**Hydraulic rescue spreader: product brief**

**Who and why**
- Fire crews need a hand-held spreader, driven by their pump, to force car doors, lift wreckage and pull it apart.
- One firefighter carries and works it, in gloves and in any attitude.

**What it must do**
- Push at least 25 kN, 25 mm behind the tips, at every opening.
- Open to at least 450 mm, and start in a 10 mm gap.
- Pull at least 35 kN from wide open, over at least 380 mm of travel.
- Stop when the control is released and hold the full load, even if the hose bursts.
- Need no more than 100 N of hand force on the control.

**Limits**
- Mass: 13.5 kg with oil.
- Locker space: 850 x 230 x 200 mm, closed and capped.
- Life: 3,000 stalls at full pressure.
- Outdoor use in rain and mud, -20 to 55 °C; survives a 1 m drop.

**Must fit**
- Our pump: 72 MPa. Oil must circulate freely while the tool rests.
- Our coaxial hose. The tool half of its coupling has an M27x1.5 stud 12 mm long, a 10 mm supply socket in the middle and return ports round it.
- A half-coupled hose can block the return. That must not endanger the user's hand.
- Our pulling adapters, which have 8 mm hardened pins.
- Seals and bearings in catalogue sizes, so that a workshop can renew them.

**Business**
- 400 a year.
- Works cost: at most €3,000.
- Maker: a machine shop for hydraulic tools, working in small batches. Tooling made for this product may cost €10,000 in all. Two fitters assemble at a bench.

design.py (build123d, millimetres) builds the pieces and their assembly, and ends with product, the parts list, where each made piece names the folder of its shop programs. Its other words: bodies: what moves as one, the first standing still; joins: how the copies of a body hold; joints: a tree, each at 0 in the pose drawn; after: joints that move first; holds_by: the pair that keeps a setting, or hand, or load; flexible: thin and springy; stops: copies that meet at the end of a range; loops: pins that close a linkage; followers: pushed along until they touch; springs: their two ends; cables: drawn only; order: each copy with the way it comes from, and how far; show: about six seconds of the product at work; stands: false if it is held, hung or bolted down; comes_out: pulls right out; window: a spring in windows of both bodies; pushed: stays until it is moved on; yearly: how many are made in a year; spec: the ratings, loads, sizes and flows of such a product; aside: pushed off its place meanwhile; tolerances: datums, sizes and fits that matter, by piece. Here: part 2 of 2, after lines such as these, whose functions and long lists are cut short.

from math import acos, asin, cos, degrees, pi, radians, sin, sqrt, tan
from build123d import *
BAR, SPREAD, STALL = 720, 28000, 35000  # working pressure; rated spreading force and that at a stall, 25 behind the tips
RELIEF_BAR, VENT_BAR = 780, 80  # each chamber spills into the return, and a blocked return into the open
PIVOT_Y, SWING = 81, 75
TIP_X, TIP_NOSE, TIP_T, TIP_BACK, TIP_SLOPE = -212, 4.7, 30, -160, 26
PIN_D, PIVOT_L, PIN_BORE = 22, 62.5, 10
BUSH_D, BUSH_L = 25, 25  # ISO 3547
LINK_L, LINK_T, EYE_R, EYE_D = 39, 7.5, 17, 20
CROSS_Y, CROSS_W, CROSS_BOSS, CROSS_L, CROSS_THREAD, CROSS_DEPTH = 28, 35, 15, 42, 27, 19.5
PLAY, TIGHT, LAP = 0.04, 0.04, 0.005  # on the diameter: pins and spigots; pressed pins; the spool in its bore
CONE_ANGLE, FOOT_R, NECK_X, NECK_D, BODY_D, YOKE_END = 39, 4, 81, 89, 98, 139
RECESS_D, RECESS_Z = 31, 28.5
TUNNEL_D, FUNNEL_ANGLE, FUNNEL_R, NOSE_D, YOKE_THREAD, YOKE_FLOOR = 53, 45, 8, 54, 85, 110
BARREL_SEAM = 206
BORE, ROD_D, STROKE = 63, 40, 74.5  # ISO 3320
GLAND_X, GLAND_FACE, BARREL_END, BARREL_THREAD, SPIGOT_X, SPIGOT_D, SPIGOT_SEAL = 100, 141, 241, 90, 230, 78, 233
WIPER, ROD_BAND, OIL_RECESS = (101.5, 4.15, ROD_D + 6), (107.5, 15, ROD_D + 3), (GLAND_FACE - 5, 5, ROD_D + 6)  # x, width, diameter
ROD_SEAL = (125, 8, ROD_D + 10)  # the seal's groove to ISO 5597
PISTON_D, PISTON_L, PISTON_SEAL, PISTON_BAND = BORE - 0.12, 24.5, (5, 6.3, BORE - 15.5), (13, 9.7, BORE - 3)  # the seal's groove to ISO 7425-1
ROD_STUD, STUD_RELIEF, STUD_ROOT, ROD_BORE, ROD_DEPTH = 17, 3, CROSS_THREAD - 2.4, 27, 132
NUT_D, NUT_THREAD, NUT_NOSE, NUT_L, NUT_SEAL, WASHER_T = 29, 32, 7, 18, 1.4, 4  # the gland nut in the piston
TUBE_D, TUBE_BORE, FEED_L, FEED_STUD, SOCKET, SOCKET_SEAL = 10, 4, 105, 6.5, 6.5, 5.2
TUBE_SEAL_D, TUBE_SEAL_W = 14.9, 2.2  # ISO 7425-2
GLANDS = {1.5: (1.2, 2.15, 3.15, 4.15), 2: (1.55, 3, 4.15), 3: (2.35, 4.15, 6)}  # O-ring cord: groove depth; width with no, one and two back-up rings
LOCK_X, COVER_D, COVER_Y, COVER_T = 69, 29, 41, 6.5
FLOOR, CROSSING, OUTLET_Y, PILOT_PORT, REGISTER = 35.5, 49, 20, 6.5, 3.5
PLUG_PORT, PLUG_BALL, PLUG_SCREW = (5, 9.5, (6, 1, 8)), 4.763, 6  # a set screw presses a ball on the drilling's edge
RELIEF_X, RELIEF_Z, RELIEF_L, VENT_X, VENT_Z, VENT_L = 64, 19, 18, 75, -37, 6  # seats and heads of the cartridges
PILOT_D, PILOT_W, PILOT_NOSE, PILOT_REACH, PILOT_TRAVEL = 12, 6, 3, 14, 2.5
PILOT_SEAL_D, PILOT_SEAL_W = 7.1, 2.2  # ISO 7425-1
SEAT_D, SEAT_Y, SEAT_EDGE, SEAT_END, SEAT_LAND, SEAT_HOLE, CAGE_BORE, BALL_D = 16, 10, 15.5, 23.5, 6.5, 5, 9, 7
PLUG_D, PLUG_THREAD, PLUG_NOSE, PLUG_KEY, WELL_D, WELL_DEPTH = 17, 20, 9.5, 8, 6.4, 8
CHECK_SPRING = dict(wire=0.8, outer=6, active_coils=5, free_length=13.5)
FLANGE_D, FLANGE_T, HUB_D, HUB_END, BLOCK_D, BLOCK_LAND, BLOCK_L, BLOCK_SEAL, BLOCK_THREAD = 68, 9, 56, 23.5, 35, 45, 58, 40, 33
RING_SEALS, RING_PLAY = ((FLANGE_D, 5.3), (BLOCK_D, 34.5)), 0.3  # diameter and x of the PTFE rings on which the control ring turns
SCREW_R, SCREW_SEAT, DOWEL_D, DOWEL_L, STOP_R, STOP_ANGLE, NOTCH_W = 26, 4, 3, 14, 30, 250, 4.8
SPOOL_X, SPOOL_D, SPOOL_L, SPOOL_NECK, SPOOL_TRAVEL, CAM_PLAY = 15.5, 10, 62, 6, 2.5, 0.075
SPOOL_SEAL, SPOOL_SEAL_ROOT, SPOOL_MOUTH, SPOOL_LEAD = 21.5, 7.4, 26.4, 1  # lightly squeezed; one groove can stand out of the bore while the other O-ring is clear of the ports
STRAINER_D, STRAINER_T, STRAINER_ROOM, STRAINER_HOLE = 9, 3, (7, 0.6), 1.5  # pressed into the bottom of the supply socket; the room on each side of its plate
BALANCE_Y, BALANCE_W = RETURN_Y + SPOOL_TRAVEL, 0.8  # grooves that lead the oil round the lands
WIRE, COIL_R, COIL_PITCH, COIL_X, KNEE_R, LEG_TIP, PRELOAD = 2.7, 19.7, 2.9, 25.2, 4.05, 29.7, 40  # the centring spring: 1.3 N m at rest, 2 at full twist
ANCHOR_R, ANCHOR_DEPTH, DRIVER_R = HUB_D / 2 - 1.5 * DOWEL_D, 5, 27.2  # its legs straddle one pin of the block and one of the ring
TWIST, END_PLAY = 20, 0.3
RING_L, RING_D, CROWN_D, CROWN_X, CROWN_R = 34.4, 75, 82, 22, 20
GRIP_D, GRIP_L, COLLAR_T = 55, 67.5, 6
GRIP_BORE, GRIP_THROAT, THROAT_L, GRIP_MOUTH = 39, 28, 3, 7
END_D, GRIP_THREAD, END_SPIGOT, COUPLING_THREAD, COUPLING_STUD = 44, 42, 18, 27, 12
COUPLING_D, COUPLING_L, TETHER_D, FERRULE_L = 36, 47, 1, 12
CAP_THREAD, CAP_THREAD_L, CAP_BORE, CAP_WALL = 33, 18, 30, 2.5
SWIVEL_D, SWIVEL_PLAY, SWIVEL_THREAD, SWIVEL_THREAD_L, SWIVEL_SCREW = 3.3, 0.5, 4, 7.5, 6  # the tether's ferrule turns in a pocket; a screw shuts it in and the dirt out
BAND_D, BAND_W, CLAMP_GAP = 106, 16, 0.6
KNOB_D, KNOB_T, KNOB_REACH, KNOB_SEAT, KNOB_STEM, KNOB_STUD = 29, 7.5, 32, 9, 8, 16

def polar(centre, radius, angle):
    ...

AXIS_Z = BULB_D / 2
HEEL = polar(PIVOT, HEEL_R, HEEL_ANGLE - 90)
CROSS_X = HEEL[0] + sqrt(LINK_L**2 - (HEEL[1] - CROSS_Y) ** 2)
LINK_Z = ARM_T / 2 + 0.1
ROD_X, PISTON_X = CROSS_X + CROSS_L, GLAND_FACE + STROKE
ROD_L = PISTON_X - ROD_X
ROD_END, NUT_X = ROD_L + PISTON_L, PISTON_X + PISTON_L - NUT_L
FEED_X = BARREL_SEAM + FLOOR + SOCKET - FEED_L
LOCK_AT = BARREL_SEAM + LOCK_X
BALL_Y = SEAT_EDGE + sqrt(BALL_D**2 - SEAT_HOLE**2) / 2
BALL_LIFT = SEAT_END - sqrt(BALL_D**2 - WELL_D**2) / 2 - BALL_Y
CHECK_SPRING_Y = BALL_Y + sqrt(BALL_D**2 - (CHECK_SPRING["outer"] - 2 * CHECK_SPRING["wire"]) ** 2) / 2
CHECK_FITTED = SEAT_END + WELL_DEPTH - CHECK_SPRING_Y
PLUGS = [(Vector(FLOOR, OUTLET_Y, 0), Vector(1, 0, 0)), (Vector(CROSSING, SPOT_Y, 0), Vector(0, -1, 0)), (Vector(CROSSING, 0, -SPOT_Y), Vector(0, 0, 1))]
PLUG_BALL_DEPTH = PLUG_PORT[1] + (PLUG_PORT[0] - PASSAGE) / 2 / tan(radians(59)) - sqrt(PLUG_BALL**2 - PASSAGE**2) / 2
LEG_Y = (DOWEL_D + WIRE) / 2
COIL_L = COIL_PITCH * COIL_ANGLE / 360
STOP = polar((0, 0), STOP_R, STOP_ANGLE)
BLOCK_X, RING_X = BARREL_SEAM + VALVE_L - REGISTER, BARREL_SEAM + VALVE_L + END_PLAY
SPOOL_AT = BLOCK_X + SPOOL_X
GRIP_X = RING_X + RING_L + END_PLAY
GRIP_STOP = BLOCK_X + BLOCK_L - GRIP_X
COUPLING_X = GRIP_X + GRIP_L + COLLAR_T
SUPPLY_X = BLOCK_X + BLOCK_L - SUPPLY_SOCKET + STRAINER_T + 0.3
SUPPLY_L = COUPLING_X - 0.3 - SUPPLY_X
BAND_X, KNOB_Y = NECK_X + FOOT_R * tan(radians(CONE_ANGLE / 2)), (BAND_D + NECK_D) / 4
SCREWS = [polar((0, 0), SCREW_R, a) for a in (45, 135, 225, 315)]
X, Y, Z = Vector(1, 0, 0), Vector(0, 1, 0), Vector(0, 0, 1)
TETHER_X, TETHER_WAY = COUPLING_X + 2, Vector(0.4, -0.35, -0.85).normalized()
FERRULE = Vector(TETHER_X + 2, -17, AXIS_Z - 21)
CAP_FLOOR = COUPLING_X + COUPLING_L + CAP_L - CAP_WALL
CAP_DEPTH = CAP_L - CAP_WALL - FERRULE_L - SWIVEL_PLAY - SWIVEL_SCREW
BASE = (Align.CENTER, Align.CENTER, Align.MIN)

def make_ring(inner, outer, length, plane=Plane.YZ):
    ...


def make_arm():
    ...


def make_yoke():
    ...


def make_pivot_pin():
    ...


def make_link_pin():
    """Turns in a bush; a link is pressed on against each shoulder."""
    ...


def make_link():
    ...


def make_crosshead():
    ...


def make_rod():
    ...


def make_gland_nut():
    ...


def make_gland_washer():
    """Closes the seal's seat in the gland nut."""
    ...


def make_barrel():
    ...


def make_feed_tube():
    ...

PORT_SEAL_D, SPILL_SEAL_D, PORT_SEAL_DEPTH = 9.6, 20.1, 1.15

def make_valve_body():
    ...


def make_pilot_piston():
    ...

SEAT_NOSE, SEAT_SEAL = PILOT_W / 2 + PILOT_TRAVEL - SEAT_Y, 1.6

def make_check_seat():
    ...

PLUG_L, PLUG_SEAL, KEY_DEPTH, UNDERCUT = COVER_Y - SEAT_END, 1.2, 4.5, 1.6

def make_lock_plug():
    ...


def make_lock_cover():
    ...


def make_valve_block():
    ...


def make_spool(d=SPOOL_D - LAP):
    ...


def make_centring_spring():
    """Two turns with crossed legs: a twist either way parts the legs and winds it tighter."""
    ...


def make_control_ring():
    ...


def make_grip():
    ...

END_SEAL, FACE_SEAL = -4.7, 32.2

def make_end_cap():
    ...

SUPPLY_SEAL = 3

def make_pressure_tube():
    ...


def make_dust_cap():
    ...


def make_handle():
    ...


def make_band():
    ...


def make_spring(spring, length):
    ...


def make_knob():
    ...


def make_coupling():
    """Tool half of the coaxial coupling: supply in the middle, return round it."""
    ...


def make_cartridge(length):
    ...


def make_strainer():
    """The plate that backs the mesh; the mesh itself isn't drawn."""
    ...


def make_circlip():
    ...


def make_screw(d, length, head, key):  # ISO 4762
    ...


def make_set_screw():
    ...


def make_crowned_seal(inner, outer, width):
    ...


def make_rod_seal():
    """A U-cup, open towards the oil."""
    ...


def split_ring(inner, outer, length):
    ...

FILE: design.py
def make_ring_seal(d):
    return split_ring(d - 2 * GLANDS[1.5][0], d + RING_PLAY, 2)


def o_ring(inner, cord):
    return Torus((inner + cord) / 2, cord / 2)


def on(x, y=0, z=0):
    """A place beside the tool's axis."""
    return Pos(x, y, AXIS_Z + z)


def at(x, y=0, z=0):
    return [x, y, AXIS_Z + z]


if __name__ == "__main__":
    LAID, UPRIGHT, SIDES = Rot(0, 90, 0), Rot(0, -90, 0), (1, -1)
    FLIPS = (Rot(), Rot(180, 0, 0))

    LOCKS = [on(LOCK_AT) * Rot(0, 0, 90 * side) for side in SIDES]
    SPOOL = on(SPOOL_AT) * Rot(0, 0, 90)
    PINS = [on(x, side * y) for x, y in ((CROSS_X, CROSS_Y), HEEL) for side in SIDES]
    LINK = Plane(((CROSS_X + HEEL[0]) / 2, (CROSS_Y + HEEL[1]) / 2, 0), x_dir=(CROSS_X - HEEL[0], CROSS_Y - HEEL[1], 0), z_dir=Z).location
    CLAMP = on(BAND_X) * Plane.YZ.location
    # Each back-up ring lies on the side away from the oil; where oil comes from both sides there are two.
    TUBE_SEALS = [on(SUPPLY_X + SUPPLY_SEAL), on(SUPPLY_X + SUPPLY_L - SUPPLY_SEAL) * Rot(0, 0, 180)]
    SEAT_SEALS = [lock * Pos(SEAT_Y + SEAT_SEAL + 3.15) * Rot(0, 0, 180) for lock in LOCKS]
    PLUG_SEALS = [lock * Pos(SEAT_END + PLUG_SEAL) for lock in LOCKS]
    NUT_RINGS, SOCKET_RINGS = on(NUT_X + NUT_SEAL), on(FEED_X + FEED_L - SOCKET_SEAL)
    PLUG_PLACES = [on(BARREL_SEAM) * Plane(mouth + way * PLUG_BALL_DEPTH, z_dir=-way).location for mouth, way in PLUGS]
    CARTRIDGES = [*[on(BARREL_SEAM + RELIEF_X, 0, side * RELIEF_Z) for side in SIDES], on(BARREL_SEAM + VENT_X, 0, VENT_Z) * LAID]
    arm, link, link_pin, pivot_pin, knob = make_arm(), make_link(), make_link_pin(), make_pivot_pin(), make_knob()
    bush, pivot_clip, screw, dowel = make_ring(PIN_D, BUSH_D, BUSH_L, Plane.XY), make_circlip(), make_screw(5, 16, 8.5, 4), Cylinder(DOWEL_D / 2, DOWEL_L, align=BASE)
    seat, plug, cover, set_screw, relief = make_check_seat(), make_lock_plug(), make_lock_cover(), make_set_screw(), make_cartridge(RELIEF_L)
    assembly = Compound(children=[
        on(0) * make_yoke(),  # Yoke-1
        *[on(0) * flip * arm for flip in FLIPS],  # Arm
        *[on(0, side * PIVOT_Y) * UPRIGHT * pivot_pin for side in SIDES],  # Pivot pin
        *[on(0, side * PIVOT_Y) * flip * Pos(Z=RECESS_Z + 0.15) * pivot_clip for side in SIDES for flip in FLIPS],  # Pivot circlip
        *[on(0) * flip * LINK * Pos(Z=side * (LINK_Z + LINK_T / 2)) * link for flip in FLIPS for side in SIDES],  # Link
        *[pin * UPRIGHT * link_pin for pin in PINS],  # Link pin
        *[pin * Pos(Z=-BUSH_L / 2) * bush for pin in (*PINS, on(0, PIVOT_Y), on(0, -PIVOT_Y))],  # Bush
        on(CROSS_X) * make_crosshead(),  # Crosshead-1
        on(ROD_X) * make_rod(),  # Rod-1
        on(NUT_X) * make_gland_nut(),  # Gland nut-1
        on(NUT_X - WASHER_T) * make_gland_washer(),  # Gland washer-1
        NUT_RINGS * Pos(2.075) * LAID * o_ring(26.6, 1.5),  # Gland nut seal-1
        *[NUT_RINGS * Pos(x) * split_ring(26.6, NUT_D, 1) for x in (0, 3.15)],  # Nut back-up ring
        on(PISTON_X + PISTON_SEAL[0] + 0.1) * make_crowned_seal(PISTON_SEAL[2], BORE + 2, 6.1),  # Piston seal-1
        on(PISTON_X + PISTON_BAND[0] + 0.1) * split_ring(PISTON_BAND[2], BORE - 0.03, 9.5),  # Piston band-1
        on(NUT_X + 0.1) * make_crowned_seal(TUBE_D - 0.7, TUBE_SEAL_D, 2),  # Feed tube seal-1
        on(GLAND_X) * make_barrel(),  # Barrel-1
        on(WIPER[0] + 0.1) * make_ring(ROD_D - PLAY, WIPER[2], 3.9),  # Wiper-1
        on(ROD_BAND[0] + 0.1) * split_ring(ROD_D, ROD_BAND[2], 14.8),  # Rod band-1
        on(ROD_SEAL[0] + 0.3) * make_rod_seal(),  # Rod seal-1
        on(SPIGOT_SEAL + 3.7) * LAID * o_ring(73.3, 3),  # Barrel O-ring-1
        on(SPIGOT_SEAL) * split_ring(73.3, SPIGOT_D, 2),  # Barrel back-up ring-1
        on(BARREL_SEAM) * make_valve_body(),  # Valve body-1
        on(FEED_X) * make_feed_tube(),  # Feed tube-1
        SOCKET_RINGS * Pos(2.075) * LAID * o_ring(7.6, 1.5),  # Socket seal-1
        *[SOCKET_RINGS * Pos(x) * split_ring(7.6, TUBE_D, 1) for x in (0, 3.15)],  # Socket back-up ring
        *[place * Pos(1.05) * LAID * o_ring(7.6, 1.5) for place in TUBE_SEALS],  # Tube O-ring
        *[place * Pos(2.15) * split_ring(7.6, TUBE_D, 1) for place in TUBE_SEALS],  # Tube back-up ring
        *[place * Sphere(PLUG_BALL / 2) for place in PLUG_PLACES],  # Plug ball
        *[place * Pos(Z=PLUG_BALL / 2 + PLUG_SCREW) * set_screw for place in PLUG_PLACES],  # Passage plug
        *[place * LAID * make_ring(8.2, 11.5, 1, Plane.XY) for place in CARTRIDGES],  # Sealing ring
        *[place * Pos(1) * relief for place in CARTRIDGES[:2]],  # Relief valve
        CARTRIDGES[2] * Pos(1) * make_cartridge(VENT_L),  # Safety valve-1
        LOCKS[0] * make_pilot_piston(),  # Pilot piston-1
        LOCKS[0] * Pos(-1) * make_crowned_seal(PILOT_SEAL_D, PILOT_D + 0.7, 2),  # Pilot seal-1
        *[lock * Pos(SEAT_Y) * seat for lock in LOCKS],  # Check seat
        *[lock * Pos(BALL_Y) * Sphere(BALL_D / 2) for lock in LOCKS],  # Check ball

        *[lock * Pos(CHECK_SPRING_Y) * LAID * make_spring(CHECK_SPRING, CHECK_FITTED) for lock in LOCKS],  # Check spring
        *[lock * Pos(SEAT_END) * plug for lock in LOCKS],  # Lock plug
        *[place * Pos(1.05) * LAID * o_ring(13.6, 1.5) for place in SEAT_SEALS],  # Seat O-ring
        *[place * Pos(2.15) * split_ring(13.6, SEAT_D, 1) for place in SEAT_SEALS],  # Seat back-up ring
        *[place * Pos(1.05) * LAID * o_ring(14.6, 1.5) for place in PLUG_SEALS],  # Plug O-ring
        *[place * Pos(2.15) * split_ring(14.6, PLUG_D, 1) for place in PLUG_SEALS],  # Plug back-up ring
        *[lock * Pos(COVER_Y) * cover for lock in LOCKS],  # Lock cover
        *[on(BLOCK_X - PORT_SEAL_DEPTH / 2, side * PILOT_PORT) * LAID * o_ring(6.5, 1.5) for side in SIDES],  # Port O-ring
        *[on(BLOCK_X - PORT_SEAL_DEPTH / 2, 0, side * RELIEF_Z) * LAID * o_ring(17, 1.5) for side in SIDES],  # Spill O-ring
        on(BLOCK_X) * make_valve_block(),  # Valve block-1
        *[on(BLOCK_X + SCREW_SEAT, y, z) * LAID * screw for y, z in SCREWS],  # Block screw
        on(BLOCK_X, *STOP) * LAID * dowel,  # Stop pin-1
        *[on(x, 0, r) * LAID * dowel for x, r in ((BLOCK_X + HUB_END - ANCHOR_DEPTH, ANCHOR_R), (RING_X + RING_L - 0.2 - DOWEL_L, DRIVER_R))],  # Spring pin
        SPOOL * make_spool(),  # Spool-1
        *[SPOOL * Pos(side * (SPOOL_SEAL + GLANDS[1.5][1] / 2)) * LAID * o_ring(SPOOL_SEAL_ROOT, 1.5) for side in SIDES],  # Spool O-ring
        on(BLOCK_X + COIL_X) * make_centring_spring(),  # Centring spring-1
        on(RING_X) * make_control_ring(),  # Control ring-1

        on(BLOCK_X + RING_SEALS[0][1] + 0.1) * FLIPS[1] * make_ring_seal(FLANGE_D),  # Front ring seal-1
        on(BLOCK_X + RING_SEALS[1][1] + 0.1) * FLIPS[1] * make_ring_seal(BLOCK_D),  # Rear ring seal-1
        on(SUPPLY_X - 0.3 - STRAINER_T) * make_strainer(),  # Strainer-1
        on(SUPPLY_X) * make_pressure_tube(),  # Pressure tube-1
        on(GRIP_X) * make_grip(),  # Grip-1
        on(BLOCK_X + BLOCK_SEAL + GLANDS[2][1] / 2) * LAID * o_ring(31.9, 2),  # Block O-ring-1
        on(GRIP_X + GRIP_L + END_SEAL + GLANDS[2][1] / 2) * LAID * o_ring(40.9, 2),  # Grip O-ring-1
        on(GRIP_X + GRIP_L) * make_end_cap(),  # End cap-1
        on(COUPLING_X - GLANDS[2][0] / 2) * LAID * o_ring(28, 2),  # Coupling O-ring-1
        on(COUPLING_X) * make_coupling(),  # Coupling-1
        on(COUPLING_X + COUPLING_L) * make_dust_cap(),  # Dust cap-1
        *[place * make_ring(TETHER_D, 2.6, FERRULE_L, Plane.XY) for place in (Plane(FERRULE, z_dir=TETHER_WAY).location, on(CAP_FLOOR) * UPRIGHT)],  # Ferrule
        on(COUPLING_X + COUPLING_L + CAP_DEPTH) * UPRIGHT * make_screw(SWIVEL_THREAD, SWIVEL_SCREW, 7, 3),  # Tether screw-1
        CLAMP * make_handle(),  # Handle-1
        CLAMP * Rot(0, 0, 180) * make_band(),  # Band-1
        *[on(BAND_X + BAND_W / 2, side * KNOB_Y, -KNOB_SEAT) * FLIPS[1] * knob for side in SIDES],  # Knob
    ])


def made(folder, material, finish, *threads):
    return {"folder": folder, "material": material, "finish": finish, **({"threads": list(threads)} if threads else {})}


def thread(male, d, pitch, start, end):
    start, end = (list(p) if isinstance(p, tuple) else [p, 0, 0] for p in (start, end))
    return {"male": male, "d": d, "pitch": pitch, "from": start, "to": end}


def seal(name, material="rubber NBR", finish="black rubber", **more):
    return {"bought": name, "material": material, "finish": finish, **more}


def copies(name, *numbers):
    return [f"{name}-{n}" for n in numbers]


def put(names, way, travel):
    return {"put": names.split(", ") if isinstance(names, str) else names, "from": list(way), "travel": travel}


def slide(name, body, place, axis, low, high, **more):
    return {"name": name, "type": "slide", "on": "frame", "moves": body, "at": place, "axis": list(axis), "range": [low, high], **more}


ALU, SOFT_ALU, STEEL, CASE = "aluminium 7075-T6", "aluminium 6061-T6", "alloy steel 42CrMo4", "case-hardening steel 16MnCr5"
BLACK, BRIGHT, BLUED = "black anodised", "polished aluminium", "blackened steel"
PTFE, PU = dict(material="PTFE", finish="white plastic", flexible=True), dict(material="TPU", finish="blue rubber")
FABRIC = dict(material="phenolic laminate", finish="black plastic", flexible=True)
DOWEL = {"bought": "hardened dowel pin 3 m6 x 14, stainless steel, ISO 8734", "material": "stainless steel 420", "finish": "stainless steel"}

product = {
    "name": "Hydraulic rescue spreader",
    "yearly": 400,
    "pieces": {
        "Yoke": made("yoke", ALU, BLACK, thread(False, YOKE_THREAD, 2, YOKE_END, YOKE_FLOOR)),
        "Arm": made("arm", STEEL, BLUED),
        "Pivot pin": made("pivot_pin", STEEL, BLUED),
        "Link": made("link", STEEL, BLUED),
        "Link pin": made("link_pin", STEEL, BLUED),
        "Crosshead": made("crosshead", STEEL, BLUED, thread(False, CROSS_THREAD, 1.5, CROSS_L, CROSS_L - CROSS_DEPTH)),
        "Rod": made("rod", STEEL, "chrome", thread(True, CROSS_THREAD, 1.5, -ROD_STUD, 0), thread(False, NUT_THREAD, 1.5, ROD_END, ROD_END - NUT_L + NUT_NOSE)),
        "Gland nut": made("gland_nut", ALU, "aluminium", thread(True, NUT_THREAD, 1.5, NUT_NOSE, NUT_L)),
        "Gland washer": made("gland_washer", STEEL, "steel"),
        "Barrel": made("barrel", ALU, BLACK, thread(True, YOKE_THREAD, 2, YOKE_FLOOR + 0.5 - GLAND_X, YOKE_END - GLAND_X), thread(True, BARREL_THREAD, 2, SPIGOT_X - GLAND_X, BARREL_SEAM - GLAND_X)),
        "Valve body": made("valve_body", ALU, BLACK, thread(False, BARREL_THREAD, 2, 0, SPIGOT_X - BARREL_SEAM), thread(False, 8, 1, FLOOR + SOCKET, CROSSING - 1),
                           *[thread(False, PLUG_THREAD, 1.5, (LOCK_X, side * COVER_Y, 0), (LOCK_X, side * (SEAT_END + 7.5), 0)) for side in (1, -1)]),
        "Feed tube": made("feed_tube", STEEL, "steel", thread(True, 8, 1, FEED_L + FEED_STUD, FEED_L)),
        "Pilot piston": made("pilot_piston", STEEL, "steel"),
        "Check seat": made("check_seat", STEEL, "steel"),
        "Check spring": made("check_spring", "spring steel", "steel"),
        "Lock plug": made("lock_plug", STEEL, BLUED, thread(True, PLUG_THREAD, 1.5, PLUG_NOSE, PLUG_L)),
        "Lock cover": made("lock_cover", "acetal (POM)", "#26262a plastic"),
        "Valve block": made("valve_block", CASE, "nickel-plated steel", thread(True, BLOCK_THREAD, 1.5, BLOCK_L, BLOCK_LAND)),
        "Spool": made("spool", "stainless steel 420", "stainless steel"),
        "Centring spring": made("centring_spring", "stainless spring steel 301", "stainless steel"),
        "Control ring": made("control_ring", ALU, BLACK),
        "Pressure tube": made("pressure_tube", STEEL, "steel"),
        "Grip": made("grip", SOFT_ALU, BLACK, thread(False, BLOCK_THREAD, 1.5, GRIP_MOUTH, GRIP_STOP), thread(False, GRIP_THREAD, 1.5, GRIP_L - GRIP_MOUTH, GRIP_L - GRIP_STOP)),
        "End cap": made("end_cap", SOFT_ALU, BRIGHT, thread(True, GRIP_THREAD, 1.5, -END_SPIGOT, -GRIP_MOUTH), thread(False, COUPLING_THREAD, 1.5, COLLAR_T, -END_SPIGOT)),
        "Dust cap": made("dust_cap", SOFT_ALU, BLACK, thread(False, CAP_THREAD, 1.5, 0, CAP_THREAD_L), thread(False, SWIVEL_THREAD, 0.7, CAP_DEPTH, CAP_DEPTH + SWIVEL_THREAD_L)),
        "Handle": made("handle", SOFT_ALU, BRIGHT),
        "Band": made("band", SOFT_ALU, BRIGHT),
        "Knob": {"bought": "lobed knob screw 29, M5x16 stud on a long steel shoulder", "material": "PA6-GF30", "finish": "black plastic", "grams": 20, "threads": [thread(True, 5, 0.8, (0, 0, 0), (0, 0, -KNOB_STUD))]},
        "Coupling": {"bought": "coaxial hydraulic coupling, tool half, M27x1.5, 720 bar", "material": "steel", "finish": "nickel-plated steel", "grams": 330,
                     "threads": [thread(True, COUPLING_THREAD, 1.5, -COUPLING_STUD, 0), thread(True, CAP_THREAD, 1.5, COUPLING_L + 13, COUPLING_L)]},
        "Relief valve": {"bought": f"relief valve cartridge M8x1, seat type, set to {RELIEF_BAR} bar", "material": "steel", "finish": "steel", "grams": 13, "threads": [thread(True, 8, 1, -8.5, 0)]},
        "Safety valve": {"bought": f"safety valve cartridge M8x1, vents through its head at {VENT_BAR} bar", "material": "stainless steel 304", "finish": "stainless steel", "grams": 7, "threads": [thread(True, 8, 1, -8.5, 0)]},
        "Sealing ring": {"bought": "flat sealing ring DIN 7603 8 x 11.5 x 1, copper, for M8", "material": "copper", "finish": "copper"},
        "Strainer": {"bought": "press-in disc strainer 9 x 3, 0.04 mm woven mesh on a hardened plate, bears 720 bar when clogged", "material": "stainless steel 420", "finish": "stainless steel"},
        "Passage plug": {"bought": "ISO4026 M6x6"},
        "Plug ball": {"bought": f"BALL {PLUG_BALL}"},
        "Bush": {"bought": "wrapped steel bush 22 x 25 x 25 with PTFE fabric lining, 250 MPa swinging, 400 at rest", "material": "steel strip with PTFE fabric lining", "finish": "tin-plated steel", "grams": 19},
        "Pivot circlip": {"bought": "shaft circlip DIN 471 22 x 1.2, groove 21 x 1.3", "material": "spring steel", "finish": "blackened spring steel", "flexible": True},
        "Ferrule": {"bought": "wire rope ferrule for 1 mm", "material": "aluminium", "finish": "steel"},
        "Tether screw": {"bought": "ISO4762 M4x6"},
        "Block screw": {"bought": "ISO4762 M5x16"},
        "Stop pin": DOWEL,
        "Spring pin": DOWEL,
        "Check ball": {"bought": "BALL 7"},
        "Piston seal": seal("double-acting piston seal 63 x 47.5 x 6.3 with anti-extrusion rings, 800 bar", **PU),
        "Rod seal": seal("rod seal 40 x 50 x 7 with anti-extrusion ring, 800 bar", **PU),
        "Feed tube seal": seal("double-acting rod seal 10 x 14.9 x 2.2 with anti-extrusion rings, 800 bar", **PU),
        "Socket seal": seal("ORING 7.6x1.5"),
        "Socket back-up ring": seal("split back-up ring 7.6 x 10 x 1", **PTFE),
        "Gland nut seal": seal("ORING 26.6x1.5"),
        "Nut back-up ring": seal("split back-up ring 26.6 x 29 x 1", **PTFE),
        "Wiper": seal("rod wiper 40 x 46 x 4", **PU),
        "Piston band": seal("split guide ring 63 x 60 x 9.5, resin-bonded fabric, 100 MPa", **FABRIC),
        "Rod band": seal("split guide ring 40 x 43 x 14.8, resin-bonded fabric, 100 MPa", **FABRIC),
        "Barrel O-ring": seal("ORING 73.3x3"),
        "Barrel back-up ring": seal("split back-up ring 73.3 x 78 x 2", **PTFE),
        "Tube O-ring": seal("ORING 7.6x1.5"),
        "Tube back-up ring": seal("split back-up ring 7.6 x 10 x 1", **PTFE),
        "Plug O-ring": seal("ORING 14.6x1.5"),
        "Plug back-up ring": seal("split back-up ring 14.6 x 17 x 1", **PTFE),
        "Seat O-ring": seal("ORING 13.6x1.5"),
        "Seat back-up ring": seal("split back-up ring 13.6 x 16 x 1", **PTFE),
        "Pilot seal": seal("double-acting slipper seal 12 x 7.1 x 2.2, filled PTFE on a rubber ring, 800 bar"),
        "Port O-ring": seal("ORING 6.5x1.5"),
        "Spill O-ring": seal("ORING 17x1.5"),
        "Spool O-ring": seal("ORING 7.4x1.5"),
        "Front ring seal": seal("scarf-cut sealing and guide ring 65.6 x 68.3 x 2", **PTFE),
        "Rear ring seal": seal("scarf-cut sealing and guide ring 32.6 x 35.3 x 2", **PTFE),
        "Block O-ring": seal("ORING 31.9x2"),
        "Grip O-ring": seal("ORING 40.9x2"),
        "Coupling O-ring": seal("ORING 28x2")},
    "bodies": {
        "frame": ["Yoke-1"],
        "ram": ["Rod-1", "Gland nut-1", "Gland washer-1", "Gland nut seal-1", "Crosshead-1", "Piston seal-1", "Piston band-1", "Feed tube seal-1", *copies("Nut back-up ring", 1, 2), *copies("Bush", 1, 2)],
        **{f"arm {n}": [f"Arm-{n}", *copies("Bush", n + 2, n + 4)] for n in (1, 2)},
        **{f"links {n}": [*copies("Link", 2 * n - 1, 2 * n), *copies("Link pin", n, n + 2)] for n in (1, 2)},
        **{f"ball {n}": [f"Check ball-{n}"] for n in (1, 2)},
        "ring": ["Control ring-1", "Spring pin-2"], "spool": ["Spool-1", *copies("Spool O-ring", 1, 2)], "pilot": ["Pilot piston-1", "Pilot seal-1"], "cap": ["Dust cap-1", "Ferrule-2", "Tether screw-1"],
        "handle": ["Handle-1", "Band-1"], **{f"knob {n}": [f"Knob-{n}"] for n in (1, 2)}},
    # Threads on the cylinder, rod, grip and coupling, the block screws, the tether screw and the passage plugs are set with thread lock; the control ring is packed with grease.
    "joins": [["Strainer-1", "Valve block-1", "press"], ["Stop pin-1", "Valve block-1", "press"], ["Spring pin-1", "Valve block-1", "press"], ["Spring pin-2", "Control ring-1", "press"],
              *[[f"Pivot pin-{n}", "Yoke-1", "press"] for n in (1, 2)],
              *[[f"Bush-{n}", eye, "press"] for n, eye in enumerate(["Crosshead-1"] * 2 + copies("Arm", 1, 2, 1, 2), 1)],
              *[[pin, link, "press"] for n in (1, 2) for pin in copies("Link pin", n, n + 2) for link in copies("Link", 2 * n - 1, 2 * n)],
              *[[f"Lock cover-{n}", f"Lock plug-{n}", "snap"] for n in (1, 2)]],
    "joints": [
        slide("stroke", "ram", at(PISTON_X), -X, 0, STROKE, holds_by="load"),  # oil moves it, and the shut checks hold it
        *[{"name": f"arm {n}", "type": "hinge", "on": "frame", "moves": f"arm {n}", "at": at(0, side * PIVOT_Y), "axis": [0, 0, -side]} for n, side in ((1, 1), (2, -1))],
        *[{"name": f"links {n}", "type": "hinge", "on": "ram", "moves": f"links {n}", "at": at(CROSS_X, side * CROSS_Y), "axis": [0, 0, side]} for n, side in ((1, 1), (2, -1))],
        {"name": "twist", "type": "hinge", "on": "frame", "moves": "ring", "at": at(SPOOL_AT), "axis": [1, 0, 0], "range": [-TWIST, TWIST]},
        slide("spool", "spool", at(SPOOL_AT), Y, -SPOOL_TRAVEL, SPOOL_TRAVEL),
        slide("pilot", "pilot", at(LOCK_AT), Y, -PILOT_TRAVEL, PILOT_TRAVEL, holds_by="load"),
        *[slide(f"check {n}", f"ball {n}", at(LOCK_AT, side * BALL_Y), Y * side, 0, BALL_LIFT) for n, side in ((1, 1), (2, -1))],
        {"name": "handle", "type": "hinge", "on": "frame", "moves": "handle", "at": at(BAND_X + BAND_W / 2), "axis": [1, 0, 0], "after": {"knob 1": 360, "knob 2": 360}, "holds_by": ["Band-1", "Yoke-1"]},  # the slackened band also drops off the neck
        *[{"name": f"knob {n}", "type": "screw", "on": "handle", "moves": f"knob {n}", "at": at(BAND_X + BAND_W / 2, side * KNOB_Y), "axis": [0, 0, -1], "pitch": 0.8, "range": [0, 3240], "comes_out": True} for n, side in ((1, 1), (2, -1))],
        {"name": "cap", "type": "screw", "on": "frame", "moves": "cap", "at": at(COUPLING_X + COUPLING_L), "axis": [1, 0, 0], "pitch": 1.5, "range": [0, 3240], "comes_out": True}],
    "loops": [{"between": [f"links {n}", f"arm {n}"], "at": at(HEEL[0], side * HEEL[1]), "axis": [0, 0, 1]} for n, side in ((1, 1), (2, -1))],
    "stops": [{"joint": "stroke", "at": 0, "between": ["Arm-1", "Arm-2"]}, {"joint": "stroke", "at": STROKE, "between": ["Rod-1", "Barrel-1"]},
              *[{"joint": "twist", "at": side * TWIST, "between": ["Control ring-1", "Stop pin-1"]} for side in (1, -1)],
              *[{"joint": "pilot", "at": side * PILOT_TRAVEL, "between": ["Pilot piston-1", f"Check seat-{n}"]} for n, side in ((1, 1), (2, -1))]],
    "followers": [{"joint": "spool", "between": ["Spool-1", "Control ring-1"], "pushed": True},
                  *[{"joint": f"check {n}", "between": [f"Check ball-{n}", "Pilot piston-1", f"Check seat-{n}"], "toward": -1} for n in (1, 2)]],  # the incoming oil also lifts a ball
    "springs": [*[{"copy": f"Check spring-{n}", "from": [f"ball {n}", at(LOCK_AT, side * CHECK_SPRING_Y)], "to": ["frame", at(LOCK_AT, side * (CHECK_SPRING_Y + CHECK_FITTED))]} for n, side in ((1, 1), (2, -1))],
                {"copy": "Centring spring-1", "from": ["frame", at(BLOCK_X + COIL_X, LEG_Y, LEG_TIP)], "to": ["ring", at(BLOCK_X + COIL_X + COIL_L, -LEG_Y, LEG_TIP)], "window": True}],
    "cables": [{"d": TETHER_D, "finish": "stainless steel", "through": [
        *[["frame", at(TETHER_X, *polar((0, 0), (COUPLING_D + TETHER_D) / 2, a)), [0, *polar((0, 0), 1, a + 90)]] for a in range(-105, 196, 60)],
        ["frame", list(FERRULE), list(TETHER_WAY)], ["frame", list(FERRULE + TETHER_WAY * FERRULE_L), list(TETHER_WAY)],
        ["frame", at(COUPLING_X + 85, -27, -54), [1, 0, 0]], ["frame", at(COUPLING_X + 160, -12, -24), [0.1, 0.3, 1]], *[["cap", at(CAP_FLOOR + x), [-1, 0, 0]] for x in (CAP_WALL, -FERRULE_L)]]}],
    "order": [
        {"group": "linkage", "steps": [
            {"put": ["Crosshead-1"]}, put("Arm-1", Y, 60), put("Arm-2", -Y, 60), put(copies("Bush", *range(1, 7)), Z, 30), put(copies("Link pin", 1, 2, 3, 4), Z, 40),
            put(copies("Link", 1, 4), Z, 15), put(copies("Link", 2, 3), -Z, 15)]},
        {"group": "barrel", "steps": [
            {"put": ["Barrel-1"]}, put("Rod seal-1", X, 120), put("Rod band-1, Wiper-1", -X, 20), put("Barrel back-up ring-1", X, 15), put("Barrel O-ring-1", X, 15)]},
        {"group": "nut", "steps": [{"put": ["Gland nut-1"]}, put("Gland nut seal-1, Nut back-up ring-1, Nut back-up ring-2", -X, 8), put("Feed tube seal-1", -X, 8)]},

        {"group": "ram", "steps": [{"put": ["Rod-1"]}, put("Piston seal-1", X, 22), put("Piston band-1", X, 14), put("Gland washer-1", X, 25), put("@nut", X, 20)]},
        {"group": "feed", "steps": [{"put": ["Feed tube-1"]}, put("Socket seal-1, Socket back-up ring-1, Socket back-up ring-2", X, 14)]},
        {"group": "pilot", "steps": [{"put": ["Pilot piston-1"]}, put("Pilot seal-1", Y, 16)]},
        *[{"group": f"seat {n}", "steps": [{"put": [f"Check seat-{n}"]}, put(f"Seat O-ring-{n}, Seat back-up ring-{n}", Y * side, 14)]} for n, side in ((1, 1), (2, -1))],
        *[{"group": f"plug {n}", "steps": [{"put": [f"Lock plug-{n}"]}, put(f"Plug O-ring-{n}, Plug back-up ring-{n}", Y * -side, 6)]} for n, side in ((1, 1), (2, -1))],
        {"group": "lock", "steps": [
            {"put": ["Valve body-1"]}, *[put(f"{name}-{n}", -way, 50) for n, (_, way) in enumerate(PLUGS, 1) for name in ("Plug ball", "Passage plug")],
            put(copies("Sealing ring", 1, 2), X, 30), put(copies("Relief valve", 1, 2), X, 35), put("Sealing ring-3", -Z, 12), put("Safety valve-1", -Z, 20), put("@pilot", Y, 65),
            *[put(name, Y * side, 45) for n, side in ((1, 1), (2, -1)) for name in (f"@seat {n}", f"Check ball-{n}", f"Check spring-{n}", f"@plug {n}", f"Lock cover-{n}")],
            put("@feed", -X, 50)]},
        {"group": "spool", "steps": [{"put": ["Spool-1"]}, put("Spool O-ring-1", Y, 10)]},
        {"group": "supply", "steps": [{"put": ["Pressure tube-1"]}, put("Tube O-ring-1, Tube back-up ring-1", -X, 8), put("Tube O-ring-2, Tube back-up ring-2", X, 8)]},
        {"group": "block", "steps": [
            {"put": ["Valve block-1"]}, put("Stop pin-1", -X, 16), put("Spring pin-1", X, 8), put("Strainer-1", X, 15), put("Front ring seal-1", -X, 10), put("@spool", Y, 62),
            {**put("Spool O-ring-2", -Y, 16), "aside": {"Spool-1": [0, -7, 0], "Spool O-ring-1": [0, -7, 0]}}]},  # the second O-ring goes on from its own side, so that neither crosses a port
        {"group": "ring", "steps": [{"put": ["Control ring-1"]}, put("Spring pin-2", X, 16)]},
        {"group": "end", "steps": [{"put": ["End cap-1"]}, put("Grip O-ring-1", -X, 20), put("Coupling O-ring-1", X, 5)]},
        {"group": "cap", "steps": [{"put": ["Dust cap-1"]}, put("Ferrule-2", -X, 65), put("Tether screw-1", -X, 55)]},
        {"put": ["Yoke-1"]}, put("@linkage", -X, 130), put(copies("Pivot pin", 1, 2), Z, 65), put(copies("Pivot circlip", 1, 3), Z, 8), put(copies("Pivot circlip", 2, 4), -Z, 8),
        put("@barrel", X, 40), put("@ram", X, 160), put("@lock", X, 95), put(copies("Port O-ring", 1, 2) + copies("Spill O-ring", 1, 2), X, 8), put("@block", X, 10), put(copies("Block screw", 1, 2, 3, 4), X, 25),
        put("Centring spring-1", X, 40), put("Rear ring seal-1", X, 26), put("@ring", X, 60), put("Block O-ring-1", X, 20), put("@supply", X, 15), put("Grip-1", X, 80), put("@end", X, 30), put("Coupling-1", X, 20), put("@cap", X, 45), put("Ferrule-1", TETHER_WAY, 15),
        put("Handle-1", Z, 60), put("Band-1", -Z, 60), put(copies("Knob", 1, 2), -Z, 40)],
    "show": [{"move": {"twist": TWIST, "pilot": PILOT_TRAVEL}, "seconds": 0.5}, {"move": {"stroke": STROKE}, "seconds": 2.2}, {"move": {"twist": 0, "pilot": 0}, "seconds": 0.4},
             {"move": {"twist": -TWIST, "pilot": -PILOT_TRAVEL}, "seconds": 0.5}, {"move": {"stroke": 0}, "seconds": 2}, {"move": {"twist": 0, "pilot": 0}, "seconds": 0.4}],
    "stands": False,

    "tolerances": {  # the spool is matched to its bore; the faces under the sliding seals are honed and polished
        "Valve block": {"features": [{"at": [SPOOL_X, SPOOL_SEAL, SPOOL_D / 2], "size": [0, LAP], "ra": 0.2}]},
        "Spool": {"features": [{"at": [BALANCE_Y + 3, 0, (SPOOL_D - LAP) / 2], "size": [-LAP / 2, LAP / 2], "ra": 0.2}]},
        "Barrel": {"features": [{"at": [BARREL_SEAM - GLAND_X, 0, BORE / 2], "size": "H7", "ra": 0.2}]},
        "Rod": {"features": [{"at": [ROD_L / 2, 0, (ROD_D - PLAY) / 2], "size": "h6", "ra": 0.2}]}},
    "spec": {
        "size": [730, 208, None], "grams": 12300, "use": "held, outdoor", "celsius": [-20, 55], "drop_mm": 1000,
        "work": [{"drive": "stroke", "by": "fluid", "out": "arm 1", "travel": SWING, "newtons": 2 * SPREAD * (-TIP_X - 25), "rated": round(BAR / 10 * pi * (BORE**2 - TUBE_D**2) / 4)}],
        "loads": [*[{"in": copy, "bar": RELIEF_BAR} for copy in ("Barrel-1", "Valve body-1", "Rod-1")], {"in": "Pressure tube-1", "bar": BAR}, {"in": "Grip-1", "bar": VENT_BAR},
                  *[{"on": f"Arm-{n}", "newtons": STALL, "way": [0, -side, 0], "at": at(TIP_X + 25, side * 16.3)} for n, side in ((1, 1), (2, -1))]],
        "flows": [{"of": "oil", "bar": BAR, "in": at(COUPLING_X + 80), "out": at(COUPLING_X + 80, 9), "open": {"twist": 0}, "shut": {"twist": TWIST}}]  # at rest the oil circulates
        + [flow for n, side, chamber in ((2, 1, at(BARREL_SEAM + FLOOR - 0.5, -OUTLET_Y)), (1, -1, at(GLAND_FACE + 30, 0, 26))) for flow in (  # behind the piston opens, ahead of it closes
            {"of": "oil", "bar": BAR, "in": at(COUPLING_X + 80), "out": chamber, "open": {"twist": side * TWIST, "pilot": side * PILOT_TRAVEL, f"check {n}": 2}, "shut": {"twist": 0, "pilot": 0}},
            {"of": "oil", "bar": BAR, "in": chamber, "out": at(COUPLING_X + 80, 9), "open": {"twist": -side * TWIST, "pilot": -side * PILOT_TRAVEL}, "shut": {"twist": 0, "pilot": 0}})]}}
